Dear design office,

We run our own machining lines and repair them in our own workshop. Their horizontal ball screw and belt axes need a new AC servo motor with resolver feedback. We will take about 1,000 a year.

It must give 1.2 kW at 3,000 rpm, 5.4 N m at stall and 10.8 N m at peak. Our 230 V drives have a 300 V bus and supply 7.8 A continuously and 15.6 A at peak. Belts pull on the middle of the key with up to 450 N, and fitters push pulleys on with up to 1,000 N. The motor's bearings should last 20,000 hours. No brake is needed.

After a power cut the controller must know the position anywhere within 100 motor turns, without a battery or a homing run. Reversing must not shift the reading. The controller has two resolver inputs (7 V, 2.5 kHz). The drive has one for commutation (7 V, 10 kHz) and a fault input for a contact that opens when the winding overheats.

The machines have the NEMA 42 face: four 9 mm holes on an 88.9 mm square and a pilot of 55.55 x 2.4 mm. The shaft is 15.87 mm thick and ends 50 mm in front of the face. Its key is 4.76 mm square and 35 mm long, with its middle 27 mm in front of the face. Our cables come from above and end in MIL-C-5015 plugs: 20-18 for power, 18-1 for commutation and 20-29 for position.

Behind the face there is room for 530 mm of length and a body 120 mm square. Connectors may reach 85 mm above the shaft's axis. One fitter lifts the motor, so 17 kg is the limit.

The shops reach 40 °C and coolant splashes everywhere, so we ask for IP54. We want to change the position sensors with the motor still on its machine, and the shaft seal without opening the motor.

We know that your shop winds motors and machines their frames, that it has no large moulds for frame pieces, and that its assembly line doesn't solder.

# The design

I start with the loads. 1,200 W at 314 rad/s is 3.8 N m, so stall (5.4 N m) sets the heating and peak (10.8 N m) sets the strength. The belt pulls 27 mm in front of the face. With bearing centres 16 and 295 mm behind it, the front bearing carries 450 x 322 / 279 = 519 N and the rear one 69 N. At the shaft's shoulder, 24 mm from the pull, bending is 450 x 24 / 392 = 28 MPa, or 84 MPa if tripled for the sharp corner; C45 endures some 250 MPa.

A 6204 in front is rated at about 12.7 kN. On the belt load alone that gives (12,700 / 519)³ = 14,700 million turns, or 81,000 hours at 3,000 rpm. Rotor weight and spring preload still leave over 50,000. A 6203 goes behind.

**Fitting a motor between four bolts**

Coolant and chips rule out a fan, so the frame is closed and loses its heat through its skin. The face decides how the frame holds together. The heads of the machine's M8 bolts are 13 mm across and stand 62.9 mm from the axis, so a round body can't exceed about 112 mm. End covers screwed into the stator tube would need M5 threads in a wall of under 6 mm around a 101 mm register, and that leaves nothing beside the thread. I use four long M5 tie rods instead. They stand at 30 mm either side of the middle and 49 mm above and below it, clear of the bolts and 1.7 mm clear of a 106.5 mm tube. Notches in the flange sink their heads 1 mm under the mounting face.

A single cast barrel would avoid the rods, but it needs a deep core and a long bore closed at one end. Stock 6061-T6 tube needs no pattern, and both ends come off it for repair.

For the rotor I weigh rare-earth magnets against ferrite. Rare earth would shorten the stack, but 530 mm doesn't ask for that, and ferrite stands a hot rotor well. So the stack is 170 mm long: 340 sheets of 0.5 mm, or 340,000 a year, which is the one metal piece here that fills a progressive die. Sixteen arcs sit in four rows on steel cores. Each row is turned 3.75°, a quarter of the slot pitch, against cogging. At 3,000 rpm an arc, with its centre of mass 22 mm from the axis, pulls outward with 0.056 x 314² x 0.022 = 121 N. Glue and a 0.5 mm glass wrap hold it, and 0.5 mm of running clearance remains.

Twelve coils of 27 turns give an estimated 0.70 N m/A warm, so 7.8 A makes just over 5.4 N m and 15.6 A makes 10.9. At 3,000 rpm the motor induces 0.70 x 314 / √3 = 127 V between lines; the 300 V bus gives up to 212 V. A phase holds about 61 m of 1.25 mm wire, some 1.2 ohm warm. Stall therefore heats the winding with 3 x 7.8² x 1.2 = 220 W. Each phase carries a thermal switch that opens at 150 °C, all three in series for the drive's fault input.

**What the heat moves**

That heat has to cross into the tube, so I shrink the tube over the stack with 0.2 mm of interference. At 170 °C the bore opens by 0.35 mm and slides on. At 130 °C it is still 0.07 mm tight and presses with about 3 MPa, which at a friction of 0.1 holds some 800 N m.

Aluminium outgrows steel, and this shows in several places. If the frame runs 90 K above its assembly temperature, it outgrows 283 mm of rod by 0.29 mm. A rod gives 14 kN/mm, so its 2.5 kN of preload rises to 6.6 kN, if I take the tube as rigid. I estimate 7.3 kN when the switches trip. That is 510 MPa in the thread, too much for soft steel, so the rods are 42CrMo4, quenched and tempered to yield near 900 MPa. The cast flange then bears 133 MPa under each washer, where hot A356 may creep; its temper must be set or the washers widened sideways, as they already reach the flange's edge.

The shaft is held at the front. The 6204 sits between a shoulder and a screwed retainer, and a circlip and a collar hold its inner ring. A 1,000 N push on a pulley puts 250 N on each retainer screw; the 6204, the weakest link, stands some 3 kN. The rear bearing slides against a 120 N wave spring.

At the rear stub the frame creeps about 0.39 mm past the shaft. Whatever reads position there has to allow for it. The floor of the commutation resolver's seat is also relieved by 1.5 mm, so that the rotor never touches it.

**Knowing the turn after a power cut**

With two resolver inputs, the plain answer is one resolver on the shaft and one geared down by 100. In one stage of module 0.5 the large wheel would be 850 mm across, even with a 17-tooth pinion. In several stages every mesh adds lost motion. A vernier needs one stage: a 30-tooth pinion drives one wheel of 60 teeth and one of 61. They come back into step after 122 motor turns. Each turn of the master changes the difference between them by 360 / 61 = 5.9°, so the combined error may reach 2.9° before a turn is miscounted.

Ordinary wheels would still shift on reversal. Teeth thinned by 0.04 mm, on centres 0.1 mm over nominal, leave 0.15 mm of play, which is 1.2° of motor shaft. So each wheel is split, and a C spring presses its halves onto both flanks with 20 N mm. At peak torque the master accelerates at about 5,200 rad/s², and its resolver and the half fixed to it need some 10 N mm, so the spring keeps contact.

I could put the pinion straight on the motor's stub, but it would hang 127 mm behind the rear bearing, and its run-out would go into the mesh. Instead it has a shaft of its own in two 698 bearings, driven through a slit coupling that allows 0.5 mm along the axis and 0.15 mm across.

The package is a neck around the coupling and a can behind it, each centred by a pilot and clocked by a dowel. The coupling's rear screw is reached through a plugged port in the neck. A tube on the neck keeps the leads off the nut and shaft. Resolvers and wheels hang on one milled carrier, which also shuts the gear pocket.

**Making it and putting it together**

Flange, rear housing, neck and can are sand cast in A356 and machined. At a thousand a year without large moulds, patterns are what fits. Sand asks for draft and rounded inner corners, and the housing needs a core for its wiring room. Shafts, gear blanks and cores are turned from bar, the retainer and cover are laser cut, and gaskets are die cut. Bearings, resolvers, coupling, receptacles and seals are bought.

Power and commutation receptacles stand on the rear housing and the position receptacle on the can, all facing up. Every contact is crimped and each resolver has a keyed plug, so nothing is soldered at assembly. The phase and switch leads pass the bearing wall in two grommets.

The wound stator goes into the tube and onto the rear housing. The rotor follows with its flange, then the rods, commutation resolver, coupling, neck, can and carrier. Thin wires through the carrier hold the split wheels wound and in phase until they mesh.

For service, three cover screws, two plugs and four carrier screws release the position resolvers from the rear. The shaft seal sits in the pilot and comes out from the front.

**Against the brief**

- Power, stall and peak torque: to be tested. The torque constant and the heating in a 40 °C shop are estimates. With 1% to spare at stall, both must be worked out before release; if they fall short, the stack can grow 15 mm.
- Belt pull and pulley push: met, by the figures above.
- 20,000 bearing hours: met for fatigue; grease life must be worked out at their running temperature.
- Absolute range: 122 turns cover the 100, but resolver and gear errors must still be summed against the 2.9°.
- No shift on reversal: no free play remains in the mesh; the whole chain is to be tested.
- Overheating contact, resolver supplies, face, shaft and plugs: met, drawn or bought to your figures.
- Length: met, 477 of 530 mm to the cover's screw heads. Body: met, 108 of 120 mm square. Connectors: met, 77 of 85 mm above the axis.
- Mass: met on an estimate of 13.4 kg; a fifth more is still 16.1 kg.
- IP54: to be tested. Lip seal, O-rings, gaskets and bonded washers close every way in.
- Sensor and seal changes: met; the carrier comes out within 515 of the 530 mm.
- No large moulds, no soldering at assembly: met.

Three thin places stay open. The coupling has only about 0.1 mm of axial travel to spare when hot, so it must be clamped 0.2 mm short when cold. The gears bind if their centres come 0.2 mm closer; the tolerances have to be added up against that. Refitting the carrier takes care, because both wheels must go in wound and in phase, and needs a written procedure.

design.py (build123d, millimetres) builds the pieces and their assembly, and ends with product, the parts list, where each made piece names the folder of its shop programs. Its other words: bodies: what moves as one, the first standing still; joins: how the copies of a body hold; joints: a tree, each at 0 in the pose drawn; flexible: thin and springy; couples: gears, screws, belts and cables; followers: pushed along until they touch; springs: their two ends; cables: drawn only; order: each copy with the way it comes from, and how far; show: about six seconds of the product at work; stands: false if it is held, hung or bolted down; mounted: what a wall, door or bench holds; in_place: wound, tied or threaded where it sits; yearly: how many are made in a year; spec: the ratings, loads, sizes and flows of such a product; drives: what moves each axis. Part 1 of 3:

FILE: design.py
"""Brushless AC servo motor, 1.2 kW at 3000 rpm, with a geared master and vernier resolver package on its back.

Pieces are drawn with z along the shaft, toward the rear, and y up. Names that end in _Z are measured from the mounting face.
"""
from math import acos, asin, cos, degrees, hypot, pi, radians, sin, tan

from build123d import *


# Fasteners and fits
PITCH = {2.5: 0.45, 3: 0.5, 4: 0.7, 5: 0.8, 6: 1.0}
CLEARANCE = {2.5: 3.0, 3: 3.4, 4: 4.5, 5: 5.5}
CAP_HEAD = {2.5: (4.5, 2), 3: (5.5, 2.5), 4: (7, 3), 5: (8.5, 4)}  # ISO 4762: head, key
DRILL_POINT, DRILL_PAST = 118, 3  # a tap drill goes three pitches past its thread
REAM_STOCK, REAM_PAST = 0.2, 0.5  # the drill before a reamer is so much thinner, and goes so much deeper
LEAD_IN, SLIP, PRESS, BEARING_FIT = 0.5, 0.04, 0.06, 0.005
SPIGOT_PLAY, PILOT_PLAY, KEY_FIT, FLAT_DEPTH = 0.08, 0.06, 0.02, 0.5  # at the tube; in the feedback package; keyseats; under set screws
DRAFT, CORE_DRAFT, CAST_R = 1.5, 2, 3
GASKET_T, GASKET_GAP = 1, 0.8
FOAM_T, FOAM_GAP, FOAM_STOP = 1.5, 1, (3.2, 4.5)  # the cover seats on a stop ring at each screw
FOOT_WASHER, EARTH_WASHER, COVER_WASHER = (5.1, 9.2, 1.2), (4.1, 7.6, 0.9), (3.1, 6.2, 0.8)  # DIN 127
BONDED_SEAL, CAN_SEAL = (4.5, 7, 1), (5.7, 9, 1)
COUPLING_SCREW, GEAR_SCREW = (4, 8), (3, 3)  # set screws: thread, length
DOWEL, TUBE_DOWEL, SPRING_PIN, DOWEL_PLAY = (3, 10, 6), (1.5, 6, 4.5), (3, 6, 4), 0.03  # diameter, length, depth in the hole

# Frame
FRAME, COLLAR_D, COLLAR_L = 108, 107.5, 4
TUBE_D, TUBE_L = 106.5, 268
TUBE_BORE, SHOULDER_BORE, ENTRY_BORE, REGISTER_D, REGISTER_L = 100, 98.6, 100.6, 101, 8
SHRINK = 0.2  # the tube goes over the stack at 170 C; at 130 C it is still 0.07 tight and holds over 500 N m
TUBE_DOWEL_R, TUBE_DOWEL_ANGLE, TUBE_NOTCH = 51.5, -45, (1.7, 1.8)  # a spring dowel in each collar, 1.5 d from its rim, clocks the tube
SPIGOT_L, SPIGOT_BORE = 7, 90
ORING_BORE, ORING_CORD, GROOVE_D, GROOVE_W, GROOVE_AT = 97, 2, 97.8, 2.7, 2.3
ROD_D, ROD_X, ROD_Y = 5, 30, 49
ROD_L, ROD_THREAD, ROD_TAP, ROD_SINK = 294, 16, 13, 6
ROD_HEAD, ROD_SOCKET = (8.5, 4), (3, 2.5)
ROD_WASHER = (5.3, 10, 1)  # the rods are tightened to 2.5 N m; they are quenched and tempered, as the hot tube stretches them

# Front flange: NEMA 42 face
FLANGE_T, FLANGE_R = 12, 8
BOLT_SQUARE, BOLT_HOLE = 88.9, 9
PILOT_D, PILOT_H = 55.55, 2.4
NOTCH_W, NOTCH_DEPTH = 15, 6
SEAL_D, SEAL_W, THROAT_D = 35, 7, 26
FRONT_BEARING, FRONT_BEARING_Z = (20, 47, 14, 28.6), 9  # 6204: bore, outside, width, inner ring
HUB_D, HUB_END, RELIEF_D, RELIEF_L = 76, 22.8, 41, 2  # the bearing stands proud of the hub
RETAINER_D, RETAINER_T, RETAINER_CIRCLE, RETAINER_SINK = 78, 5, 66, (8, 9)  # the screws end flush with the retainer
TUBE_Z = FLANGE_T + COLLAR_L

# Stator: 24 slots, four poles, one layer
STACK_Z, STACK_L, SHEET_T = 68, 170, 0.5
STATOR_D, STATOR_BORE, SLOTS = TUBE_BORE + SHRINK, 58, 24
INDEX_W, INDEX_R = 4, 48.8  # a notch lines the sheets up, and the stack with the tube's notch
TOOTH_W, SLOT_MOUTH, LIP_R, SLOT_TOP_R, SLOT_FLOOR_R = 2, 2.4, 29.8, 30.6, 42
LINER_T, LINER_CUFF, WEDGE_T = 0.25, 3, 1
COIL_SPAN, BAND_R, TIER_L, TIER_GAP = 5, (42.2, 48.4), 10, 0.5  # coil ends lie in three tiers
FIRST_SLOT = (1, 5, 9)  # phases U, V, W
SWITCH_SIZE, SWITCH_R, SWITCH_COILS = (5, 15, 4), 38.3, (1, 0, 0)  # a thermal switch on each phase, across this coil and the one before
SLOT_PITCH, SHEETS, STACK_AT = 360 / SLOTS, round(STACK_L / SHEET_T), STACK_Z - TUBE_Z
SWITCH_ANGLES = [(slot - 0.5) * SLOT_PITCH + coil * (COIL_SPAN + 1) * SLOT_PITCH for slot, coil in zip(FIRST_SLOT, SWITCH_COILS)]

# Rotor: four rows of ferrite arcs, stepped through one slot pitch
POLES, ROWS, MAGNET_ARC = 4, 4, 81  # a spring pin fills each gap between the arcs
CORE_BORE, CORE_D, MAGNET_D, ROTOR_D = 25, 40, 56, 57
PLATE_T, PLATE_STEP = 5, 2
CORE_KEYWAY = (3.1, 14.8)  # width, reach: a spring pin in the shaft gives each row its angle
ROW_L, ROW_SKEW = STACK_L / ROWS, SLOT_PITCH / ROWS
ROW_ANGLES = [90 + row * ROW_SKEW for row in range(ROWS)]

# Rear housing, from the end of the tube
HOUSING_Z, HOUSING_L, HOUSING_R, HOUSING_EDGE = TUBE_Z + TUBE_L, 83, 4, 0.8
SIDE_WALL, TOP_WALL, END_WALL, OPENING_D = 6, 9.5, 8, 78  # the top wall keeps the receptacle screws blind
NECK_GASKET, GASKET_RECESS_D = (79, 85.6, GASKET_T), 88  # the gasket lies in a recess, so that the neck seats on metal
REAR_BEARING, REAR_BEARING_AT = (17, 40, 12, 24.4), 5  # 6203
SPRING_D, SPRING_BORE, SPRING_T, SPRING_FITTED, WAVES = 39, 32, 0.5, 3, 3
BOSS_D, BOSS_END, BOSS_BORE, SEAT_DEPTH = 69, 28, 31, 4
SEAT_RELIEF_D, SEAT_RELIEF_L = 37, 1.5  # the seat's floor is recessed, so that the resolver's rotor runs free, cold and hot
PAD_W, PAD_L = 12, 12  # pads behind the tapped holes
EARTH_R, LEAD_HOLE, LEAD_R, LEAD_ANGLES = 31, 8, 40, (45, 74)  # the earth screw's thread stands 6 clear of the opening's rim
GROMMET_BORE, GROMMET_AT, GROMMET_L = 6.4, 3, 14
LUG_EYE, LUG_T, LUG_L, LUG_BARREL = (4.3, 8), 0.8, 15, (3.8, 2.2)  # barrel: diameter, height of its middle
NAMEPLATE, NAMEPLATE_X, FILM_T = (52, 21), 2, 0.25
RIVET_SPAN, RIVET_HEAD = 44, (3.7, 1.3)
RIVET_D, RIVET_L, RIVET_HOLE = 2, 4, 3
NAMEPLATE_AT = COLLAR_L + NAMEPLATE[1] / 2
REAR_BEARING_Z = HOUSING_Z + REAR_BEARING_AT

# Commutation resolver, size 21, and the clamps of all resolvers
RESOLVER_D, RESOLVER_L, RESOLVER_BORE, RESOLVER_ROTOR_D, RESOLVER_SEAT_D = 52.4, 26, 35, 34.4, 12.7
RIM_T, RIM_GROOVE_W, RIM_GROOVE_DEPTH = 2.4, 1.6, 1.2
CLAMP_D, CLAMP_FOOT_D, CLAMP_LIP, CLAMP_OFFSET, CLAMP_BITE = 10, 7.6, 1.4, 4, 0.15
RESOLVER_Z = HOUSING_Z + BOSS_END - SEAT_DEPTH
CLAMP_R = RESOLVER_D / 2 + CLAMP_OFFSET

# Keyed six-way socket on each resolver, and its plug
SOCKET, SOCKET_SINK, SOCKET_DEPTH = (9, 7, 11), 1, 5
LEAD_PLUG, PLUG_KEY, PLUG_BARB, WAY_PITCH = (7, 5, 8), (1.2, 0.5), (3, 0.4, 1.5), 2
RESOLVER_SOCKET, SENSOR_SOCKET_AT, SENSOR_ANGLES = (135, 11), 9, (45, 135)  # angle and station

# Neck
PACKAGE_D, NECK_L, FOOT_T, FLAT_R = 106, 44.5, 6, 39.5
FLAT_ANGLE, LOBE_ANGLE, FOOT_CIRCLE = 30, 90, 94.4
FOOT_SPOT_D, FOOT_SPOT = 10, 1.5
NECK_BORE, PILOT_L, CAN_CIRCLE, DOWEL_R = 55, 6, 74, 48
GUARD_D, GUARD_BORE, GUARD_GAP = 42, 36, 0.6  # a tube on the neck reaches to the resolver and keeps the leads from all that turns
PORT_D, PORT_PITCH, PORT_CORE = 28.3, 1.588, 26.8  # Pg 21
PORT_AT, PORT_OFFSET, PORT_SEAT_R, PORT_SPOT_D = 25.5, 14, 37, 34
PORT_THREAD, PORT_DEPTH = 12, 26
PLUG_D, PLUG_RIM, PLUG_CROWN, PLUG_L, PLUG_SLOT = 33, 2.2, 3.6, 9, (17, 2.2, 2)
NECK_Z = HOUSING_Z + HOUSING_L
GUARD_L = NECK_Z - RESOLVER_Z - RESOLVER_L - GUARD_GAP

# Can and cover
CAN_Z, CAN_L, COVER_T, COVER_CIRCLE = NECK_Z + NECK_L, 58, 3, 95.4
PAD_Y, PAD_SPAN, PAD_AT = 49, 43, 29
CAN_BORE, CARRIER_SEAT, CARRIER_SEAT_L, CARRIER_LEAD = 86, 85, 8, 3
DECK_AT, FLOOR_T, POCKET_W, WIRE_ROOM_Y = 22, 11, 34, 30  # the gears run in a pocket in the deck, which the carrier shuts
CAN_SINK_D, CAN_SINK_AT = 9.5, 9
CAN_RING, CAN_GROOVE = (52, 1.5), (52.7, -3.5, -1.5)  # the O-ring on the can's pilot; its groove: diameter, from, to
SMALL_BEARING, SMALL_BEARING_AT, SMALL_THROAT_D = (8, 19, 6, 11.5), -4, 17  # two 698
BADGE_W, BADGE_R = 73, 14
COVER_Z = CAN_Z + CAN_L + FOAM_GAP
BORE_CLIP_AT = SMALL_BEARING_AT + 2 * SMALL_BEARING[2]

# Clips: groove diameter, groove width, thickness, free rim, gap
SHAFT_CLIP, BORE_CLIP, E_CLIP = (19, 1.3, 1.2, 24.2, 2), (20, 1.1, 1, 15.6, 3), (6, 0.8, 0.7, 12, 5.2)  # DIN 471, DIN 472, DIN 6799

# Coupling
COUPLING_D, COUPLING_L, COUPLING_HUB, SLITS, SLIT_W = 25, 31, 7.5, 11, 0.6  # the hot frame draws it out by 0.4 at most
COUPLING_AT, SHAFT_GAP, COUPLING_ANGLE = 21, 3, 130  # its screws face the left port
COUPLING_Z, ROTOR_ANGLE, COUPLING_FLAT_L = NECK_Z + COUPLING_AT, COUPLING_ANGLE - 90, (COUPLING_L - SHAFT_GAP) / 2 - 1

# Motor shaft: 5/8 inch end with a 3/16 inch key, 3/8 inch stub
OUTPUT_D, OUTPUT_L, OUTPUT_SHOULDER, END_TAP = 15.87, 50, -3, (6, 16)
COLLAR_SHAFT_D, WAIST_D, STEP_D, STUB_ROOT_D, STUB_D = 27, 22, 16, 10.8, 9.52
NUT_D, NUT_PITCH, NUT_THREAD, NUT_WASHER = 12, 1, 19, (13, 24, 2.5)
OUTPUT_KEY, OUTPUT_KEY_Z, OUTPUT_KEYSEAT = (4.76, 35), -27, 2.7
RESOLVER_KEY, RESOLVER_KEYSEAT = (3, 14), 1.8
RESOLVER_KEY_Z, NUT_Z, STUB_END = RESOLVER_Z + RESOLVER_L / 2, RESOLVER_Z + RESOLVER_L, COUPLING_Z - SHAFT_GAP / 2

# Gears and position resolvers, size 11, from the can's front face
MODULE, PRESSURE_ANGLE, BACKLASH, PINION_TEETH, MASTER_TEETH, VERNIER_TEETH = 0.5, 20, 0.04, 30, 60, 61
PINION, WHEEL = (6, 5, 12, 5.5), (3.07, 2, 10, 5)  # bore, face, hub diameter, hub length
PINION_AT, WHEEL_AT, TOOTH_LEAD = 16.5, 19, 0.8
CARRIER_T, CARRIER_W, CARRIER_HOLE = 5, 56, 13
CARRIER_LAND, CARRIER_GRID, CARRIER_DOWEL, CARRIER_DOWEL_HOLE = 1.5, (22, 44), (2, -23), 3.2  # the narrow land can't wedge in its seat
SENSOR_D, SENSOR_L, SENSOR_PILOT, SENSOR_SHAFT_L, SENSOR_COLLAR_D, SENSOR_ROTOR_D = 27, 30, (25.4, 1.6), 15, 4.5, 14
CENTRE_PLAY = 0.1  # over the nominal centres: a wheel binds only 0.2 closer in, and its spring takes up the backlash
MASTER_X, VERNIER_X = (side * (MODULE * (PINION_TEETH + teeth) / 2 + CENTRE_PLAY) for side, teeth in ((-1, MASTER_TEETH), (1, VERNIER_TEETH)))
FLANK_GAP = BACKLASH + CENTRE_PLAY * tan(radians(PRESSURE_ANGLE))
SENSOR_AT = DECK_AT + CARRIER_T
SENSOR_CLAMPS = [(x, side * (SENSOR_D / 2 + CLAMP_OFFSET)) for x in (MASTER_X, VERNIER_X) for side in (1, -1)]

# Each wheel is split. A C spring between the halves is wound by three teeth and presses them on both flanks of the pinion
# with 20 N mm, twice what the resolver asks at the motor's peak acceleration.
JOURNAL_D, JOURNAL_L, LOOSE_T, LOOSE_PLAY, SPRING_ROOM = 8, 5.5, 2.5, 0.05, (25, 1.2)
C_WIRE, C_RADIUS, C_BEND, C_LEG, WOUND_TEETH = 1, 11, 2, 3, 3
WHEEL_PIN, WHEEL_PIN_X, WHEEL_PIN_Y, WHEEL_PIN_OUT = (1.5, 4), 6.7, 3, 1.1
SETTING_D, SETTING_OUT, SETTING_TEETH = 1, 0.25, 8  # a wire through the carrier into a tooth gap keeps a wheel wound and in phase until it meshes
WHEEL_CLIP_AT, TAKE_UP, WOUND_ANGLE = LOOSE_T + LOOSE_PLAY, degrees(2 * FLANK_GAP / MODULE / MASTER_TEETH), WOUND_TEETH * 360 / MASTER_TEETH
C_LEG_Y = WHEEL_PIN_Y - (WHEEL_PIN[0] + C_WIRE) / 2 + WHEEL_PIN_X * radians(TAKE_UP)
C_OPEN = degrees(asin((C_LEG_Y + C_BEND) / (C_RADIUS - C_BEND)))
C_TIP_X = (C_RADIUS - C_BEND) * cos(radians(C_OPEN)) - C_LEG

# MIL-C-5015 box receptacles: flange, screw square, thread, mouth, rear barrel, panel hole
SHELL_18, SHELL_20 = (34.9, 27, 28.6, 24, 25.4, 26), (38.1, 29.4, 31.75, 27, 28.4, 29)
SHELL_FLANGE_T, SHELL_H, SHELL_BACK, INSERT_H, SHELL_PITCH, SHELL_TURNS = 3.2, 22, 8, 5, 1.41, 10
SEAT_W, SEAT_R, KEY_BELOW = 39, 1, 2
CRIMP_L, SHROUD_L, INSERT_STEP = 1, 3, 1
HEAVY_PIN, FINE_PIN = (2.4, 3.4, 19), (1.6, 2.4, 15.5)  # tip, body, height; contact sizes 12 and 16
POWER_X, SIGNAL_X, RECEPTACLE_AT = 27.5, -22, 54
HEAVY_PINS = [(-6.5, 0), (0, 0), (6.5, 0)]  # insert 20-18, middle row: V, U, W
LIGHT_PINS = [(x, side * y) for side in (1, -1) for x, y in ((-5, 6), (0, 7.5), (5, 6))]  # its six of size 16
SWITCH_PINS, EARTH_PIN = LIGHT_PINS[3:5], LIGHT_PINS[5]


def polar(r, angle, *z):
    return (r * cos(radians(angle)), r * sin(radians(angle)), *z)


def ring_of(r, count, start=0):
    return [polar(r, start + k * 360 / count) for k in range(count)]


def grid_of(w, h):
    return [(sx * w / 2, sy * h / 2) for sx, sy in ((1, 1), (-1, 1), (-1, -1), (1, -1))]


SIGNAL_PINS = ring_of(6.8, 8, 22.5) + ring_of(2.2, 2)
FEEDBACK_PINS = ring_of(8.5, 11, 90) + ring_of(4.1, 6, 90)
RODS = grid_of(2 * ROD_X, 2 * ROD_Y)
RETAINER_SCREWS = ring_of(RETAINER_CIRCLE / 2, 4)
FOOT_SCREWS = ring_of(FOOT_CIRCLE / 2, 3, FLAT_ANGLE)
CAN_SCREWS = ring_of(CAN_CIRCLE / 2, 3, LOBE_ANGLE)
COVER_SCREWS = ring_of(COVER_CIRCLE / 2, 3, FLAT_ANGLE)
RESOLVER_CLAMPS = ring_of(CLAMP_R, 3, LOBE_ANGLE)
LEAD_HOLES = [polar(LEAD_R, angle) for angle in LEAD_ANGLES]
CARRIER_SCREWS = grid_of(*CARRIER_GRID)
TUBE_DOWEL_AT, FOOT_DOWEL, CAN_DOWEL = polar(TUBE_DOWEL_R, TUBE_DOWEL_ANGLE), polar(DOWEL_R, LOBE_ANGLE), polar(DOWEL_R, LOBE_ANGLE + 120)
RIVETS = [(side * RIVET_SPAN / 2, 0) for side in (-1, 1)]
WHEELS = [(MASTER_X, MASTER_TEETH, 180 / MASTER_TEETH), (VERNIER_X, VERNIER_TEETH, 0)]  # place, teeth, angle as drawn
SETTING_HOLES = [(x + side * dx, dy) for side, (x, teeth, _) in zip((1, -1), WHEELS) for dx, dy in [polar(MODULE * teeth / 2 + SETTING_OUT, -SETTING_TEETH * 360 / teeth)]]

# Tapped holes: thread, depth
FOOT_TAP, CAN_TAP, CLAMP_TAP, EARTH_TAP = (5, 12), (5, 11.5), (3, 8), (4, 9)
CARRIER_TAP, COVER_TAP, SHELL_TAP = (4, 9), (3, 8), (2.5, 5)

# Dowel holes, reamed but for the tube's spring dowels: diameter, depth
DOWEL_SEAT, DOWEL_SOCKET, TUBE_DOWEL_SEAT = (DOWEL[0], DOWEL[2]), (DOWEL[0] + DOWEL_PLAY, DOWEL[1] - DOWEL[2] + 1), (TUBE_DOWEL[0], TUBE_DOWEL[2])


def contour(*corners):
    """A turned outline as (diameter, z); a third number chamfers that corner."""
    points = []
    for k, (d, z, *chamfer_size) in enumerate(corners):
        if not chamfer_size:
            points.append((d, z))
            continue
        for to_d, to_z, *_ in (corners[k - 1], corners[(k + 1) % len(corners)]):
            share = chamfer_size[0] / hypot((to_d - d) / 2, to_z - z)
            points.append((d + (to_d - d) * share, z + (to_z - z) * share))
    return points


def half_section(points):
    with BuildSketch(Plane.XZ) as section:
        with BuildLine():
            Polyline([(d / 2, z) for d, z in points], close=True)
        make_face()
    return section.sketch


def band(bore, outside, start, end):
    return half_section([(bore, start), (outside, start), (outside, end), (bore, end)])


def bore_section(points):
    """All that lies between an outline and the axis."""
    wall = points[points[0][1] == points[1][1]:len(points) - (points[-1][1] == points[-2][1])]
    return half_section([(0, wall[0][1]), *wall, (0, wall[-1][1])])


def sector(inner, outer, angle):
    with BuildSketch() as arc:
        with BuildLine():
            outside = CenterArc((0, 0), outer, -angle / 2, angle)
            inside = CenterArc((0, 0), inner, -angle / 2, angle)
            Line(inside @ 0, outside @ 0)
            Line(inside @ 1, outside @ 1)
        make_face()
    return arc.sketch


def tapped(d, depth):
    """The room of a blind tapped hole under z = 0."""
    core, floor = d - PITCH[d], depth + DRILL_PAST * PITCH[d]
    tip = floor + core / 2 / tan(radians(DRILL_POINT / 2))
    with BuildPart() as hole:
        revolve(half_section([(0, 0), (d, 0), (d, -depth), (core, -depth), (core, -floor), (0, -tip)]))
    return hole.part


def drilled(d, depth):
    """The room of a blind drilled hole under z = 0."""
    with BuildPart() as hole:
        revolve(half_section([(0, 0), (d, 0), (d, -depth), (0, -depth - d / 2 / tan(radians(DRILL_POINT / 2)))]))
    return hole.part


def reamed(d, depth):
    """The room of a blind reamed hole under z = 0."""
    with BuildPart() as hole:
        add(drilled(round(d - REAM_STOCK, 1), depth + REAM_PAST))
        revolve(band(0, d, -depth, 0))
    return hole.part


def shaft_flat(d, start, end):
    """The room of a set screw's flat, on the +y side of a shaft."""
    with BuildPart() as room:
        with BuildSketch(top_plane(0, d / 2 - FLAT_DEPTH, (start + end) / 2)):
            Rectangle(d, end - start)
        extrude(amount=2 * FLAT_DEPTH)
    return room.part


def spigot_outline(shoulder, way):
    """A tube spigot from its end face back to its collar; way is the side on which it stands."""
    end, d = shoulder + way * SPIGOT_L, REGISTER_D - SPIGOT_PLAY
    return contour((SPIGOT_BORE, end), (d, end, LEAD_IN), (d, shoulder), (COLLAR_D, shoulder), (COLLAR_D, shoulder - way * COLLAR_L))


def spigot_groove(shoulder, way):
    return band(GROOVE_D, COLLAR_D, shoulder + way * GROOVE_AT, shoulder + way * (GROOVE_AT + GROOVE_W))


def top_plane(x, y, z):
    """A seat that faces upward; its y points to the front."""
    return Plane((x, y, z), x_dir=(1, 0, 0), z_dir=(0, 1, 0))


def side_plane(d, angle, z):
    """A seat on a cylinder, facing outward."""
    return Plane(polar(d / 2, angle, z), x_dir=(0, 0, 1), z_dir=polar(1, angle, 0))


def socket_place(d, angle, z):
    """Where a socket lies on a resolver; its y points outward and its mouth to the rear."""
    return Rot(Z=angle - 90) * Pos(0, (d + SOCKET[1]) / 2 - SOCKET_SINK, z)


def port_plane(side):
    out, along = Vector(side * cos(radians(FLAT_ANGLE)), sin(radians(FLAT_ANGLE))), Vector(-side * sin(radians(FLAT_ANGLE)), cos(radians(FLAT_ANGLE)))
    return Plane(out * PORT_SEAT_R + along * PORT_OFFSET + Vector(0, 0, PORT_AT), x_dir=along, z_dir=out)


HOUSING_SEATS = [(POWER_X, SHELL_20), (SIGNAL_X, SHELL_18)]
ROW_PINS = [side_plane(CORE_BORE + PRESS, angle, STACK_Z + (row + 0.5) * ROW_L) for row, angle in enumerate(ROW_ANGLES)]
MAGNET_PINS = [side_plane(CORE_D, (k + 0.5) * 360 / POLES, ROW_L / 2) for k in range(POLES)]

# Turned outlines
FLANGE_PILOT = contour((SEAL_D, -PILOT_H), (PILOT_D, -PILOT_H, LEAD_IN), (PILOT_D, 0))
FLANGE_SPIGOT = spigot_outline(TUBE_Z, 1)
SEAL_SEAT = contour((RELIEF_D, -PILOT_H), (SEAL_D, -PILOT_H, LEAD_IN), (SEAL_D, SEAL_W - PILOT_H), (THROAT_D, SEAL_W - PILOT_H))
FRONT_SEAT = contour((PILOT_D, HUB_END), (FRONT_BEARING[1], HUB_END, LEAD_IN), (FRONT_BEARING[1], FRONT_BEARING_Z), (RELIEF_D, FRONT_BEARING_Z),
                     (RELIEF_D, FRONT_BEARING_Z - RELIEF_L), (THROAT_D, FRONT_BEARING_Z - RELIEF_L), (THROAT_D, SEAL_W - PILOT_H - 1))
TUBE_REGISTER = [(REGISTER_D + 1, 0), (REGISTER_D, 1.5), (REGISTER_D, REGISTER_L)]
TUBE_FRONT = [*TUBE_REGISTER, (SHOULDER_BORE, REGISTER_L + 2), (SHOULDER_BORE, STACK_AT)]
TUBE_REAR = [*[(d, TUBE_L - z) for d, z in TUBE_REGISTER], (ENTRY_BORE, TUBE_L - REGISTER_L - 1), (ENTRY_BORE, STACK_AT + STACK_L + 2), (TUBE_BORE, STACK_AT + STACK_L + 0.5)]
HOUSING_SPIGOT = spigot_outline(0, -1)
SPRING_FLOOR = REAR_BEARING_AT + REAR_BEARING[2] + SPRING_FITTED
REAR_SEAT = contour((BOSS_D, COLLAR_L), (REAR_BEARING[1], COLLAR_L, LEAD_IN), (REAR_BEARING[1], SPRING_FLOOR), (BOSS_BORE, SPRING_FLOOR), (BOSS_BORE, BOSS_END))
RESOLVER_SEAT = contour((BOSS_D, BOSS_END), (RESOLVER_D, BOSS_END, 0.3), (RESOLVER_D, BOSS_END - SEAT_DEPTH), (SEAT_RELIEF_D, BOSS_END - SEAT_DEPTH),
                        (SEAT_RELIEF_D, BOSS_END - SEAT_DEPTH - SEAT_RELIEF_L), (BOSS_BORE, BOSS_END - SEAT_DEPTH - SEAT_RELIEF_L))
OPENING = contour((GASKET_RECESS_D, HOUSING_L), (GASKET_RECESS_D, HOUSING_L - GASKET_GAP), (OPENING_D, HOUSING_L - GASKET_GAP, LEAD_IN), (OPENING_D, HOUSING_L - END_WALL - 1))
NECK_PILOT = contour((GUARD_BORE, -GUARD_L), (GUARD_D, -GUARD_L, LEAD_IN), (GUARD_D, -PILOT_L), (OPENING_D - PILOT_PLAY, -PILOT_L, LEAD_IN), (OPENING_D - PILOT_PLAY, 0),
                     (PACKAGE_D, 0, LEAD_IN), (PACKAGE_D, NECK_L / 2))
NECK_RIM = contour((NECK_BORE, NECK_L), (PACKAGE_D, NECK_L, 0.3), (PACKAGE_D, NECK_L / 2))
NECK_INSIDE = contour((CAN_CIRCLE, NECK_L), (NECK_BORE + 1, NECK_L), (NECK_BORE, NECK_L - 1), (NECK_BORE, 0, 1), (GUARD_BORE, 0), (GUARD_BORE, -GUARD_L))
CAN_OUTSIDE = contour((0, -PILOT_L), (NECK_BORE - PILOT_PLAY, -PILOT_L, LEAD_IN), (NECK_BORE - PILOT_PLAY, 0), (PACKAGE_D, 0, LEAD_IN), (PACKAGE_D, CAN_L))
CAN_INSIDE = contour((PACKAGE_D, CAN_L), (CAN_BORE, CAN_L, LEAD_IN), (CAN_BORE, DECK_AT + CARRIER_SEAT_L + CARRIER_LEAD), (CARRIER_SEAT, DECK_AT + CARRIER_SEAT_L),
                     (CARRIER_SEAT, DECK_AT, LEAD_IN), (0, DECK_AT))
SMALL_SEAT = contour((SENSOR_D, DECK_AT), (SENSOR_D, FLOOR_T), (SMALL_BEARING[1], FLOOR_T, LEAD_IN), (SMALL_BEARING[1], SMALL_BEARING_AT), (SMALL_THROAT_D, SMALL_BEARING_AT), (SMALL_THROAT_D, -PILOT_L))
CARRIER_D, CARRIER_EDGE = CARRIER_SEAT - PILOT_PLAY, (CARRIER_T - CARRIER_LAND) / 2
SHAFT_FRONT = contour((0, -OUTPUT_L), (OUTPUT_D, -OUTPUT_L, 0.8), (OUTPUT_D, OUTPUT_SHOULDER), (FRONT_BEARING[0] - 1, OUTPUT_SHOULDER),
                      (FRONT_BEARING[0] + BEARING_FIT, OUTPUT_SHOULDER + 1.5), (FRONT_BEARING[0] + BEARING_FIT, FRONT_BEARING_Z + FRONT_BEARING[2]),
                      (COLLAR_SHAFT_D, FRONT_BEARING_Z + FRONT_BEARING[2], 0.3), (COLLAR_SHAFT_D, STACK_Z - PLATE_T))
SHAFT_MIDDLE = [(WAIST_D, REAR_BEARING_Z), (WAIST_D, STACK_Z + STACK_L + PLATE_T + 5), (CORE_BORE + PRESS, STACK_Z + STACK_L + PLATE_T + 1), (CORE_BORE + PRESS, STACK_Z - PLATE_T)]
SHAFT_REAR = contour((0, STUB_END), (STUB_D - 0.01, STUB_END, LEAD_IN), (STUB_D - 0.01, COUPLING_Z - COUPLING_L / 2), (STUB_ROOT_D, COUPLING_Z - COUPLING_L / 2),
                     (STUB_ROOT_D, NUT_Z + NUT_THREAD), (NUT_D, NUT_Z + NUT_THREAD - 0.6), (NUT_D, NUT_Z - 1),
                     (RESOLVER_SEAT_D - 0.02, NUT_Z - 2), (RESOLVER_SEAT_D - 0.02, RESOLVER_Z), (STEP_D, RESOLVER_Z), (STEP_D, REAR_BEARING_Z + REAR_BEARING[2] + 2),
                     (REAR_BEARING[0] + BEARING_FIT, REAR_BEARING_Z + REAR_BEARING[2] + 0.5), (REAR_BEARING[0] + BEARING_FIT, REAR_BEARING_Z))
FEEDBACK_START, FEEDBACK_END, FEEDBACK_COLLAR_D = COUPLING_Z + SHAFT_GAP / 2 - CAN_Z, PINION_AT + PINION[1] + PINION[3], 10
FEEDBACK_FRONT = contour((0, FEEDBACK_START), (SMALL_BEARING[0] - 0.02, FEEDBACK_START, LEAD_IN), (SMALL_BEARING[0] - 0.02, SMALL_BEARING_AT - E_CLIP[1]),
                         (SMALL_BEARING[0] + BEARING_FIT, SMALL_BEARING_AT), (SMALL_BEARING[0] + BEARING_FIT, BORE_CLIP_AT), (FEEDBACK_COLLAR_D, BORE_CLIP_AT))
WHEEL_JOURNAL = contour((0, JOURNAL_L), (JOURNAL_D - SLIP, JOURNAL_L, LEAD_IN), (JOURNAL_D - SLIP, 0))
FEEDBACK_REAR = contour((0, FEEDBACK_END), (PINION[0] - 0.02, FEEDBACK_END, LEAD_IN), (PINION[0] - 0.02, PINION_AT), (FEEDBACK_COLLAR_D, PINION_AT))


# ---------------------------------------------------------------- frame

def flange_recess():
    """The cast trough between the bearing hub and the spigot."""
    top = TUBE_Z + SPIGOT_L + CAST_R
    lean = 2 * (top - FLANGE_T - 1) * tan(radians(CORE_DRAFT))
    with BuildSketch(Plane.XZ) as trough:
        Polygon(((HUB_D + lean) / 2, FLANGE_T + 1), ((SPIGOT_BORE + 1 - lean) / 2, FLANGE_T + 1), ((SPIGOT_BORE + 1) / 2, top), (HUB_D / 2, top), align=None)
        fillet(trough.vertices().group_by(Axis.Y)[0], CAST_R)
    return trough.sketch


def make_front_flange():
    with BuildPart() as flange:
        with BuildSketch(Plane.XY.offset(FLANGE_T)):
            RectangleRounded(FRAME, FRAME, FLANGE_R)
        extrude(amount=-FLANGE_T, taper=DRAFT)
        revolve(bore_section(FLANGE_PILOT))
        revolve(bore_section(FLANGE_SPIGOT))
        revolve(spigot_groove(TUBE_Z, 1), mode=Mode.SUBTRACT)
        revolve(flange_recess(), mode=Mode.SUBTRACT)
        revolve(band(0, HUB_D + CAST_R, HUB_END, HUB_END + 1), mode=Mode.SUBTRACT)
        revolve(bore_section(SEAL_SEAT), mode=Mode.SUBTRACT)
        revolve(bore_section(FRONT_SEAT), mode=Mode.SUBTRACT)
        with BuildSketch():  # notches sink the tie rods' heads under the mounting face
            for x, y in RODS:
                SlotCenterPoint((x, y * FRAME / 2 / ROD_Y), (x, y), NOTCH_W)
        extrude(amount=NOTCH_DEPTH, mode=Mode.SUBTRACT)
        with GridLocations(BOLT_SQUARE, BOLT_SQUARE, 2, 2):
            Hole(BOLT_HOLE / 2)
        with Locations(RODS):
            Hole(CLEARANCE[ROD_D] / 2)
        with Locations([Location((x, y, 0), (180, 0, 0)) for x, y in RETAINER_SCREWS]):
            CounterBoreHole(CLEARANCE[4] / 2, RETAINER_SINK[0] / 2, RETAINER_SINK[1])
        with Locations((*TUBE_DOWEL_AT, TUBE_Z)):
            add(drilled(*TUBE_DOWEL_SEAT), mode=Mode.SUBTRACT)
    return flange.part


def make_bearing_retainer():
    with BuildPart() as retainer:
        revolve(band(RELIEF_D, RETAINER_D, 0, RETAINER_T))
        with Locations(RETAINER_SCREWS):
            Hole(4 / 2)
    return retainer.part


def make_stator_tube():
    with BuildPart() as tube:
        revolve(half_section([(TUBE_D, 0), *TUBE_FRONT, (TUBE_BORE, STACK_AT), *TUBE_REAR[::-1], (TUBE_D, TUBE_L)]))
        with Locations((TUBE_DOWEL_R, 0, 0), (TUBE_DOWEL_R, 0, TUBE_L)):
            Box(TUBE_D - TUBE_BORE, TUBE_NOTCH[0], 2 * TUBE_NOTCH[1], mode=Mode.SUBTRACT)
    return tube.part


def make_tie_rod():
    (head_d, head_h), (key, depth) = ROD_HEAD, ROD_SOCKET
    with BuildPart() as rod:
        revolve(half_section(contour((0, -head_h), (head_d, -head_h), (head_d, 0), (ROD_D, 0), (ROD_D, ROD_L, LEAD_IN), (0, ROD_L))))
        with Locations(Location((0, 0, -head_h), (180, 0, 0))):
            add(drilled(key - 0.05, depth), mode=Mode.SUBTRACT)
        with BuildSketch(Plane.XY.offset(-head_h)):
            RegularPolygon(key / 2, 6, major_radius=False)
        extrude(amount=depth, mode=Mode.SUBTRACT)
    return rod.part


def wiring_cavity(stock=0):
    """The cored room of the rear housing; stock is left on the face of the resolver boss."""
    floor, roof, width = COLLAR_L + END_WALL, HOUSING_L - END_WALL, FRAME - 2 * SIDE_WALL
    with BuildPart() as cavity:
        with BuildSketch(Plane.XY.offset(floor)):
            with Locations((0, (SIDE_WALL - TOP_WALL) / 2)):
                RectangleRounded(width, FRAME - SIDE_WALL - TOP_WALL, CAST_R + 1)
        extrude(amount=roof - floor)
        fillet(cavity.edges().filter_by(Plane.XY), CAST_R)
        with BuildSketch(Plane.XY.offset(floor)) as boss:  # bearing and resolver boss with the earth screw's lobe
            Circle(BOSS_D / 2)
            with Locations((EARTH_R, 0)):
                Circle(PAD_W / 2)
            fillet([v for v in boss.vertices() if abs(v.Y) > 1], 2 * CAST_R)
        extrude(amount=BOSS_END + stock - floor, taper=CORE_DRAFT, mode=Mode.SUBTRACT)
        fillet(cavity.faces().sort_by(Axis.Z)[0].inner_wires()[0].edges(), CAST_R)
        with BuildSketch(Plane.XY.offset(floor)):  # pads for the lower tie rods
            for x, y in RODS[2:]:
                SlotCenterPoint((x, y * FRAME / 2 / ROD_Y), (x, y), PAD_W)
        extrude(amount=PAD_L, mode=Mode.SUBTRACT)
        fillet(cavity.edges(Select.NEW), CAST_R - 1)
        with BuildSketch(Plane.XY.offset(roof)):  # pads for the foot screws
            with PolarLocations(FOOT_CIRCLE / 2 + PAD_W + 0.5, 3, FLAT_ANGLE):
                SlotCenterToCenter(2 * PAD_W, PAD_W)
        extrude(amount=-PAD_L, mode=Mode.SUBTRACT)
        fillet(cavity.edges(Select.NEW), CAST_R - 1)
    return cavity.part


def make_rear_housing():
    with BuildPart() as housing:
        with BuildSketch(Plane.XY.offset(COLLAR_L)):
            RectangleRounded(FRAME, FRAME, HOUSING_R)
        extrude(amount=HOUSING_L - COLLAR_L)
        chamfer(housing.edges().group_by(Axis.Z)[-1], HOUSING_EDGE)
        revolve(half_section([*HOUSING_SPIGOT, (SPIGOT_BORE, COLLAR_L)]))
        revolve(spigot_groove(0, -1), mode=Mode.SUBTRACT)
        add(wiring_cavity(), mode=Mode.SUBTRACT)
        for seat in (REAR_SEAT, RESOLVER_SEAT, OPENING):
            revolve(bore_section(seat), mode=Mode.SUBTRACT)
        with BuildSketch(Plane.XY.offset(COLLAR_L)):
            with Locations(LEAD_HOLES):
                Circle(LEAD_HOLE / 2)
        extrude(amount=END_WALL + CAST_R, mode=Mode.SUBTRACT)
        with Locations([Location((x, y, COLLAR_L), (180, 0, 0)) for x, y in RODS]):
            add(tapped(ROD_D, ROD_TAP), mode=Mode.SUBTRACT)
            CounterSinkHole(ROD_D / 2, ROD_SINK / 2, ROD_D, 90)
        with Locations(Location((*TUBE_DOWEL_AT, 0), (180, 0, 0))):
            add(drilled(*TUBE_DOWEL_SEAT), mode=Mode.SUBTRACT)
        with Locations((*FOOT_DOWEL, HOUSING_L)):
            add(reamed(*DOWEL_SEAT), mode=Mode.SUBTRACT)
        with Locations(top_plane(NAMEPLATE_X, FRAME / 2, NAMEPLATE_AT)):
            with Locations(RIVETS):
                add(drilled(RIVET_D, RIVET_L + 1), mode=Mode.SUBTRACT)
        with Locations([(x, y, HOUSING_L) for x, y in FOOT_SCREWS]):
            add(tapped(*FOOT_TAP), mode=Mode.SUBTRACT)
        with Locations([(x, y, BOSS_END) for x, y in RESOLVER_CLAMPS]):
            add(tapped(*CLAMP_TAP), mode=Mode.SUBTRACT)
        with Locations((EARTH_R, 0, BOSS_END)):
            add(tapped(*EARTH_TAP), mode=Mode.SUBTRACT)
        for x, (_, screws, *_, hole) in HOUSING_SEATS:
            with Locations(top_plane(x, FRAME / 2, RECEPTACLE_AT)):
                Hole(hole / 2, TOP_WALL + 1)
                with GridLocations(screws, screws, 2, 2):
                    add(tapped(*SHELL_TAP), mode=Mode.SUBTRACT)
    return housing.part


# ---------------------------------------------------------------- stator

def slot_outline(near, far, inset=0):
    """A slot between parallel teeth, from one radius to another."""
    half = radians(SLOT_PITCH / 2)
    near_y, far_y = (r * tan(half) - (TOOTH_W / 2 + inset) / cos(half) for r in (near, far))
    return [(near, -near_y), (far, -far_y), (far, far_y), (near, near_y)]


INDEX_NOTCH = [(INDEX_W / 2, -STATOR_D / 2 - 0.2), (INDEX_W / 2, -INDEX_R), (-INDEX_W / 2, -INDEX_R), (-INDEX_W / 2, -STATOR_D / 2 - 0.2)]
SLOT = [(STATOR_BORE / 2 - 1, -SLOT_MOUTH / 2), (LIP_R, -SLOT_MOUTH / 2), *slot_outline(SLOT_TOP_R, SLOT_FLOOR_R), (LIP_R, SLOT_MOUTH / 2), (STATOR_BORE / 2 - 1, SLOT_MOUTH / 2)]


def make_lamination():
    with BuildPart() as lamination:
        with BuildSketch():
            Circle(STATOR_D / 2)
            Circle(STATOR_BORE / 2, mode=Mode.SUBTRACT)
            Polygon(*INDEX_NOTCH, align=None, mode=Mode.SUBTRACT)
            with PolarLocations(0, SLOTS):
                Polygon(*SLOT, align=None, mode=Mode.SUBTRACT)
        extrude(amount=SHEET_T)
    return lamination.part


def make_slot_liner():
    with BuildPart() as liner:
        with BuildSketch():
            Polygon(*slot_outline(SLOT_TOP_R, SLOT_FLOOR_R), align=None)
            Polygon(*slot_outline(LIP_R, SLOT_FLOOR_R - LINER_T, LINER_T), align=None, mode=Mode.SUBTRACT)
        extrude(amount=STACK_L / 2 + LINER_CUFF, both=True)
    return liner.part


def make_slot_wedge():
    with BuildPart() as wedge:
        with BuildSketch():
            Polygon(*slot_outline(SLOT_TOP_R, SLOT_TOP_R + WEDGE_T, LINER_T), align=None)
        extrude(amount=STACK_L / 2 + LINER_CUFF, both=True)
    return wedge.part


def overhang(tier):
    """How far a tier of coil ends stands out of the stack."""
    return LINER_CUFF + (tier + 1) * (TIER_L + TIER_GAP)


def make_coil(tier):
    """Two sides in their slots, and ends laid outward behind the other phases."""
    # 27 turns are drawn as one bundle
    span, reach = COIL_SPAN * SLOT_PITCH, STACK_L / 2 + overhang(tier)
    sides = [Rot(Z=-span / 2), Rot(Z=span / 2)]
    with BuildPart() as coil:
        with BuildSketch(Plane.XY.offset(reach)):
            add(sector(*BAND_R, span))
            with Locations(sides):
                Polygon(*slot_outline(SLOT_TOP_R + WEDGE_T, BAND_R[1] + 1, LINER_T), align=None)
            Circle(BAND_R[1], mode=Mode.INTERSECT)
        extrude(amount=-TIER_L)
        fillet(coil.faces().sort_by(Axis.Z)[-1].edges(), 1.5)
        mirror(about=Plane.XY)
        with BuildSketch():
            with Locations(sides):
                Polygon(*slot_outline(SLOT_TOP_R + WEDGE_T, SLOT_FLOOR_R - LINER_T, LINER_T), align=None)
        extrude(amount=reach - TIER_L, both=True)
    return coil.part


def make_phase_separator():
    """Paper over one tier of coil ends, folded down inside each coil, where the later phases pass."""
    span = COIL_SPAN * SLOT_PITCH
    with BuildSketch() as cuff:
        add(sector(BAND_R[0] - LINER_T, BAND_R[1], span))
        with Locations(Rot(Z=-span / 2), Rot(Z=span / 2)):
            Polygon(*slot_outline(SLOT_TOP_R + WEDGE_T, BAND_R[1]), align=None)
            Polygon(*slot_outline(SLOT_TOP_R, BAND_R[1], LINER_T), align=None, mode=Mode.SUBTRACT)
        add(sector(SLOT_TOP_R, BAND_R[0], span), mode=Mode.INTERSECT)
    with BuildPart() as separator:
        revolve(band(2 * (BAND_R[0] - LINER_T), 2 * BAND_R[1], 0, LINER_T))
        with BuildSketch():
            with PolarLocations(0, POLES):
                add(cuff.sketch)
        extrude(amount=TIER_L + TIER_GAP - LINER_T, dir=(0, 0, -1))
    return separator.part


def coil_wrap(lip_r):
    """Paper round all the coil ends at one end of the stack, folded in over their tips."""
    bore, outside, length = 2 * BAND_R[1], 2 * (BAND_R[1] + LINER_T), overhang(2)
    with BuildPart() as wrap:
        revolve(half_section([(bore, 0), (outside, 0), (outside, length + LINER_T), (2 * lip_r, length + LINER_T), (2 * lip_r, length), (bore, length)]))
    return wrap.part


def make_insulating_sleeve():
    return coil_wrap(BAND_R[0])


def make_insulating_cap():
    return coil_wrap(LIP_R)


def make_thermal_switch():
    with BuildPart() as switch:
        with BuildSketch():
            RectangleRounded(*SWITCH_SIZE[:2], 1.5)
        extrude(amount=SWITCH_SIZE[2])
    return switch.part


# ---------------------------------------------------------------- rotor

def make_shaft():
    with BuildPart() as shaft:
        revolve(half_section(SHAFT_FRONT + SHAFT_MIDDLE[::-1] + SHAFT_REAR[::-1]))
        revolve(band(SHAFT_CLIP[0], COLLAR_SHAFT_D, FRONT_BEARING_Z - SHAFT_CLIP[1], FRONT_BEARING_Z), mode=Mode.SUBTRACT)
        for (width, length), d, z, depth in ((OUTPUT_KEY, OUTPUT_D, OUTPUT_KEY_Z, OUTPUT_KEYSEAT), (RESOLVER_KEY, RESOLVER_SEAT_D, RESOLVER_KEY_Z, RESOLVER_KEYSEAT)):
            with BuildSketch(top_plane(0, d / 2, z)):
                SlotOverall(length, width - KEY_FIT, rotation=90)
            extrude(amount=-depth, mode=Mode.SUBTRACT)
        with Locations(Location((0, 0, -OUTPUT_L), (180, 0, 0))):
            add(tapped(*END_TAP), mode=Mode.SUBTRACT)
        with Locations(ROW_PINS):
            add(drilled(SPRING_PIN[0], SPRING_PIN[2]), mode=Mode.SUBTRACT)
        add(shaft_flat(STUB_D, STUB_END - COUPLING_FLAT_L, STUB_END), mode=Mode.SUBTRACT)
    return shaft.part


def make_rotor_core():
    with BuildPart() as core:
        revolve(band(CORE_BORE, CORE_D - SLIP, 0, ROW_L))
        chamfer(core.edges().filter_by(GeomType.CIRCLE), LEAD_IN)
        Box(CORE_KEYWAY[1], CORE_KEYWAY[0], ROW_L, align=(Align.MIN, Align.CENTER, Align.MIN), mode=Mode.SUBTRACT)
        with Locations(MAGNET_PINS):
            add(drilled(SPRING_PIN[0], SPRING_PIN[2]), mode=Mode.SUBTRACT)
    return core.part


def make_magnet():
    with BuildPart() as magnet:
        extrude(sector(CORE_D / 2, MAGNET_D / 2, MAGNET_ARC), ROW_L, dir=(0, 0, 1))
    return magnet.part


PLATE_RIM = contour((CORE_BORE, 0), (MAGNET_D, 0), (MAGNET_D, PLATE_STEP), (ROTOR_D, PLATE_STEP + 0.5), (ROTOR_D, PLATE_T))


def make_balance_plate():
    with BuildPart() as plate:
        revolve(half_section([*PLATE_RIM, (CORE_BORE, PLATE_T)]))
        chamfer(plate.edges().filter_by(GeomType.CIRCLE).group_by(SortBy.RADIUS)[0], LEAD_IN)
    return plate.part


def make_key(width, length):
    with BuildPart() as key:
        with BuildSketch():
            SlotOverall(length, width, rotation=90)
        extrude(amount=width)
    return key.part


# ---------------------------------------------------------------- feedback package

def neck_flat(stock=0):
    """The room beside one flat of the neck, drafted and filleted to the foot."""
    top = NECK_L + stock + 1
    with BuildPart() as room:
        with BuildSketch(Plane.XZ) as side:
            Polygon((FLAT_R, FOOT_T), (FRAME, FOOT_T), (FRAME, top), (FLAT_R - (top - FOOT_T) * tan(radians(DRAFT)), top), align=None)
            fillet(side.vertices().sort_by_distance((FLAT_R, FOOT_T))[0], CAST_R)
        extrude(amount=FRAME / 2, both=True)
    return room.part


def make_neck():
    with BuildPart() as neck:
        revolve(half_section(NECK_PILOT[:-1] + NECK_RIM[-2:0:-1] + NECK_INSIDE[1:-1]))
        with PolarLocations(0, 3, FLAT_ANGLE):
            add(neck_flat(), mode=Mode.SUBTRACT)
        with Locations([(x, y, FOOT_T) for x, y in FOOT_SCREWS]):
            CounterBoreHole(CLEARANCE[5] / 2, FOOT_SPOT_D / 2, FOOT_SPOT, FOOT_T + 1)
        with Locations([(x, y, NECK_L) for x, y in CAN_SCREWS]):
            add(tapped(*CAN_TAP), mode=Mode.SUBTRACT)
        with Locations(Location((*FOOT_DOWEL, 0), (180, 0, 0))):
            add(reamed(*DOWEL_SOCKET), mode=Mode.SUBTRACT)
        with Locations((*CAN_DOWEL, NECK_L)):
            add(reamed(*DOWEL_SEAT), mode=Mode.SUBTRACT)
        with Locations(port_plane(-1), port_plane(1)):  # ports to the coupling's screws
            Cylinder(PORT_SPOT_D / 2, CAST_R + 2, align=(Align.CENTER, Align.CENTER, Align.MIN), mode=Mode.SUBTRACT)
            Hole(PORT_D / 2, PORT_THREAD)
            Hole(PORT_CORE / 2, PORT_DEPTH)
    return neck.part

def make_can():
    _, screws, *_, hole = SHELL_20
    with BuildPart() as can:
        revolve(half_section(CAN_OUTSIDE + CAN_INSIDE[1:]))
        revolve(bore_section(SMALL_SEAT), mode=Mode.SUBTRACT)
        revolve(band(0, BORE_CLIP[0], BORE_CLIP_AT, BORE_CLIP_AT + BORE_CLIP[1]), mode=Mode.SUBTRACT)
        revolve(band(CAN_GROOVE[0], NECK_BORE, *CAN_GROOVE[1:]), mode=Mode.SUBTRACT)
        with BuildSketch(Plane.XY.offset(FLOOR_T)):  # the gears' pocket
            SlotCenterToCenter(2 * VERNIER_X, POCKET_W)
        extrude(amount=DECK_AT - FLOOR_T, mode=Mode.SUBTRACT)
        with BuildSketch(top_plane(0, PAD_Y, PAD_AT)):  # the receptacle's seat
            Rectangle(PACKAGE_D, PAD_SPAN)
        extrude(amount=PACKAGE_D / 2 - PAD_Y + 1, mode=Mode.SUBTRACT)
        with Locations(top_plane(0, PAD_Y, PAD_AT)):
            Hole(hole / 2, PAD_Y - WIRE_ROOM_Y)
            with GridLocations(screws, screws, 2, 2):
                add(tapped(*SHELL_TAP), mode=Mode.SUBTRACT)
        with Locations([(x, y, DECK_AT) for x, y in CAN_SCREWS]):
            CounterBoreHole(CLEARANCE[5] / 2, CAN_SINK_D / 2, DECK_AT - CAN_SINK_AT)
        with Locations([(x, y, DECK_AT) for x, y in CARRIER_SCREWS]):
            add(tapped(*CARRIER_TAP), mode=Mode.SUBTRACT)
        with Locations((*CARRIER_DOWEL, DECK_AT)):
            add(reamed(*DOWEL_SEAT), mode=Mode.SUBTRACT)
        with Locations(Location((*CAN_DOWEL, 0), (180, 0, 0))):
            add(reamed(*DOWEL_SOCKET), mode=Mode.SUBTRACT)
        with Locations([(x, y, CAN_L) for x, y in COVER_SCREWS]):
            add(tapped(*COVER_TAP), mode=Mode.SUBTRACT)
    return can.part


def make_cover():
    with BuildPart() as cover:
        with BuildSketch():
            Circle(PACKAGE_D / 2)
        extrude(amount=COVER_T)
        with Locations(COVER_SCREWS):
            Hole(CLEARANCE[3] / 2)
    return cover.part


def make_feedback_shaft():
    with BuildPart() as shaft:
        revolve(half_section(FEEDBACK_FRONT + FEEDBACK_REAR[::-1]))
        revolve(band(E_CLIP[0], FEEDBACK_COLLAR_D, SMALL_BEARING_AT - E_CLIP[1], SMALL_BEARING_AT), mode=Mode.SUBTRACT)
        add(shaft_flat(SMALL_BEARING[0], FEEDBACK_START, FEEDBACK_START + COUPLING_FLAT_L), rotation=(0, 0, ROTOR_ANGLE), mode=Mode.SUBTRACT)
        add(shaft_flat(PINION[0], FEEDBACK_END - PINION[3], FEEDBACK_END), mode=Mode.SUBTRACT)
    return shaft.part


def gear_outline(teeth):
    """Involute teeth, the first on +x."""
    pitch_r = MODULE * teeth / 2
    base_r, root_r, tip_r = pitch_r * cos(radians(PRESSURE_ANGLE)), pitch_r - 1.25 * MODULE, pitch_r + MODULE

    def involute(r):
        angle = acos(min(base_r / r, 1))
        return tan(angle) - angle

    flank = [(r, degrees((pi * MODULE / 2 - BACKLASH) / (2 * pitch_r) + involute(pitch_r) - involute(r))) for r in (root_r, pitch_r, tip_r)]
    with BuildSketch() as outline:
        with BuildLine():
            for k in range(teeth):
                rising, falling = ([polar(r, k * 360 / teeth + side * half) for r, half in flank] for side in (-1, 1))
                ThreePointArc(rising)
                Line(rising[-1], falling[-1])
                ThreePointArc(falling)
                Line(falling[0], polar(root_r, (k + 1) * 360 / teeth - flank[0][1]))
        make_face()
    return outline.sketch


def hub_bore(bore, start, end):
    return bore_section(contour((2 * bore, start), (bore, start, 0.3), (bore, end, 0.3), (2 * bore, end)))


def make_pinion():
    bore, face, hub_d, hub_l = PINION
    tip_d = MODULE * (PINION_TEETH + 2)
    with BuildPart() as pinion:
        extrude(gear_outline(PINION_TEETH), face, dir=(0, 0, 1))
        revolve(half_section([(tip_d - 2 * TOOTH_LEAD, face), (tip_d + 1, face), (tip_d + 1, face - TOOTH_LEAD - 0.5)]), mode=Mode.SUBTRACT)  # leads the wheels in
        revolve(band(0, hub_d, face, face + hub_l))
        revolve(hub_bore(bore, 0, face + hub_l), mode=Mode.SUBTRACT)
        with BuildSketch(top_plane(0, 0, face + hub_l / 2)):
            Circle(GEAR_SCREW[0] / 2)
        extrude(amount=hub_d, mode=Mode.SUBTRACT)
    return pinion.part


def fast_half(teeth):
    """The half of a wheel with the hub, and with the journal of the loose half."""
    bore, face, hub_d, hub_l = WHEEL
    with BuildPart() as wheel:
        extrude(gear_outline(teeth), face, dir=(0, 0, -1))
        revolve(band(0, hub_d, -face - hub_l, -face))
        revolve(bore_section(WHEEL_JOURNAL))
        revolve(band(E_CLIP[0], JOURNAL_D, WHEEL_CLIP_AT, WHEEL_CLIP_AT + E_CLIP[1]), mode=Mode.SUBTRACT)
        revolve(hub_bore(bore, -face - hub_l, JOURNAL_L), mode=Mode.SUBTRACT)
        with BuildSketch(top_plane(0, 0, -face - hub_l / 2)):
            Circle(GEAR_SCREW[0] / 2)
        extrude(amount=hub_d, mode=Mode.SUBTRACT)
        with Locations((WHEEL_PIN_X, -WHEEL_PIN_Y)):
            Hole(WHEEL_PIN[0] / 2)
    return wheel.part


def loose_half(teeth):
    with BuildPart() as wheel:
        extrude(gear_outline(teeth), LOOSE_T, dir=(0, 0, 1))
        revolve(band(0, SPRING_ROOM[0], 0, SPRING_ROOM[1]), mode=Mode.SUBTRACT)
        Hole(JOURNAL_D / 2)
        with Locations((WHEEL_PIN_X, WHEEL_PIN_Y)):
            Hole(WHEEL_PIN[0] / 2)
    return wheel.part


def make_master_wheel():
    return fast_half(MASTER_TEETH)


def make_master_loose_wheel():
    return loose_half(MASTER_TEETH)


def make_vernier_wheel():
    return fast_half(VERNIER_TEETH)


def make_vernier_loose_wheel():
    return loose_half(VERNIER_TEETH)


def make_wheel_spring():
    """Drawn wound up: its legs are hooked round the pins of the two halves and push them apart."""
    with BuildPart() as spring:
        with BuildLine():
            CenterArc((0, 0), C_RADIUS, C_OPEN, 360 - 2 * C_OPEN)
            for side in (1, -1):
                leg = Line((C_TIP_X, side * C_LEG_Y), (C_TIP_X + C_LEG, side * C_LEG_Y))
                TangentArc(leg @ 1, polar(C_RADIUS, side * C_OPEN), tangent=(1, 0))
        with BuildSketch(Plane((C_TIP_X, C_LEG_Y, 0), z_dir=(1, 0, 0))):
            Circle(C_WIRE / 2)
        sweep()
    return spring.part


def make_carrier():
    with BuildPart() as carrier:  # its round ends centre it in the can
        revolve(half_section(contour((0, 0), (CARRIER_D, 0, CARRIER_EDGE), (CARRIER_D, CARRIER_T, CARRIER_EDGE), (0, CARRIER_T))))
        Box(CAN_BORE, CARRIER_W, 3 * CARRIER_T, mode=Mode.INTERSECT)
        for places, d in (([(0, 0)], CARRIER_HOLE), ([(MASTER_X, 0), (VERNIER_X, 0)], SENSOR_PILOT[0]), (CARRIER_SCREWS, CLEARANCE[4]),
                          (SENSOR_CLAMPS, CLAMP_TAP[0]), ([CARRIER_DOWEL], CARRIER_DOWEL_HOLE), (SETTING_HOLES, SETTING_D)):
            with Locations(places):
                Hole(d / 2)
    return carrier.part


def make_ring(bore, outside, length):
    with BuildPart() as ring:
        revolve(band(bore, outside, 0, length))
    return ring.part


# ---------------------------------------------------------------- gaskets and labels

COVER_GASKET = (CAN_BORE - 2, PACKAGE_D, FOAM_T)  # bore, outside, thickness
FEEDBACK_SEAT_R = (SEAT_W - SHELL_20[1]) / 2


def square_gasket(shell, corner):
    _, screws, *_, hole = shell
    with BuildPart() as gasket:
        with BuildSketch():
            RectangleRounded(SEAT_W, SEAT_W, corner)
        extrude(amount=GASKET_T)
        Hole(hole / 2)
        with GridLocations(screws, screws, 2, 2):
            Hole(CLEARANCE[2.5] / 2)
    return gasket.part


def make_neck_gasket():
    return make_ring(*NECK_GASKET)


def make_cover_stop():
    return make_ring(*FOAM_STOP, FOAM_GAP)


def make_cover_gasket():
    bore, outside, thickness = COVER_GASKET
    with BuildPart() as gasket:
        revolve(band(bore, outside, 0, thickness))
        with Locations(COVER_SCREWS):
            Hole(FOAM_STOP[1] / 2)
    return gasket.part


def make_large_gasket():
    return square_gasket(SHELL_20, SEAT_R)


def make_small_gasket():
    return square_gasket(SHELL_18, SEAT_R)


def make_feedback_gasket():
    return square_gasket(SHELL_20, FEEDBACK_SEAT_R)


def make_rating_label():
    with BuildPart() as label:
        with BuildSketch():
            RectangleRounded(*NAMEPLATE, 1)
            with Locations(RIVETS):
                Circle(RIVET_HOLE / 2, mode=Mode.SUBTRACT)
        extrude(amount=FILM_T)
    return label.part


def make_cover_label():
    with BuildPart() as label:
        with BuildSketch() as octagon:
            RegularPolygon(BADGE_W / 2, 8, major_radius=False, rotation=22.5)
            fillet(octagon.vertices(), BADGE_R)
        extrude(amount=FILM_T)
    return label.part


# ---------------------------------------------------------------- bought parts

def make_inner_ring(bore, outside, width, shoulder):
    with BuildPart() as ring:
        revolve(half_section(contour((bore, 0, 0.3), (shoulder, 0), (shoulder, width), (bore, width, 0.3))))
    return ring.part


def make_outer_ring(bore, outside, width, shoulder):
    with BuildPart() as ring:
        revolve(half_section(contour((shoulder + 0.5, 0), (outside, 0, 0.3), (outside, width, 0.3), (shoulder + 0.5, width))))
    return ring.part


def make_split_ring(bore, outside, thickness, gap):
    """A circlip or a spring lock washer."""
    with BuildPart() as ring:
        revolve(band(bore, outside, 0, thickness))
        Box(outside, gap, thickness, align=(Align.MIN, Align.CENTER, Align.MIN), mode=Mode.SUBTRACT)
    return ring.part


def make_clip(groove, width, thickness, rim, gap):
    return make_split_ring(min(groove, rim), max(groove, rim), thickness, gap)
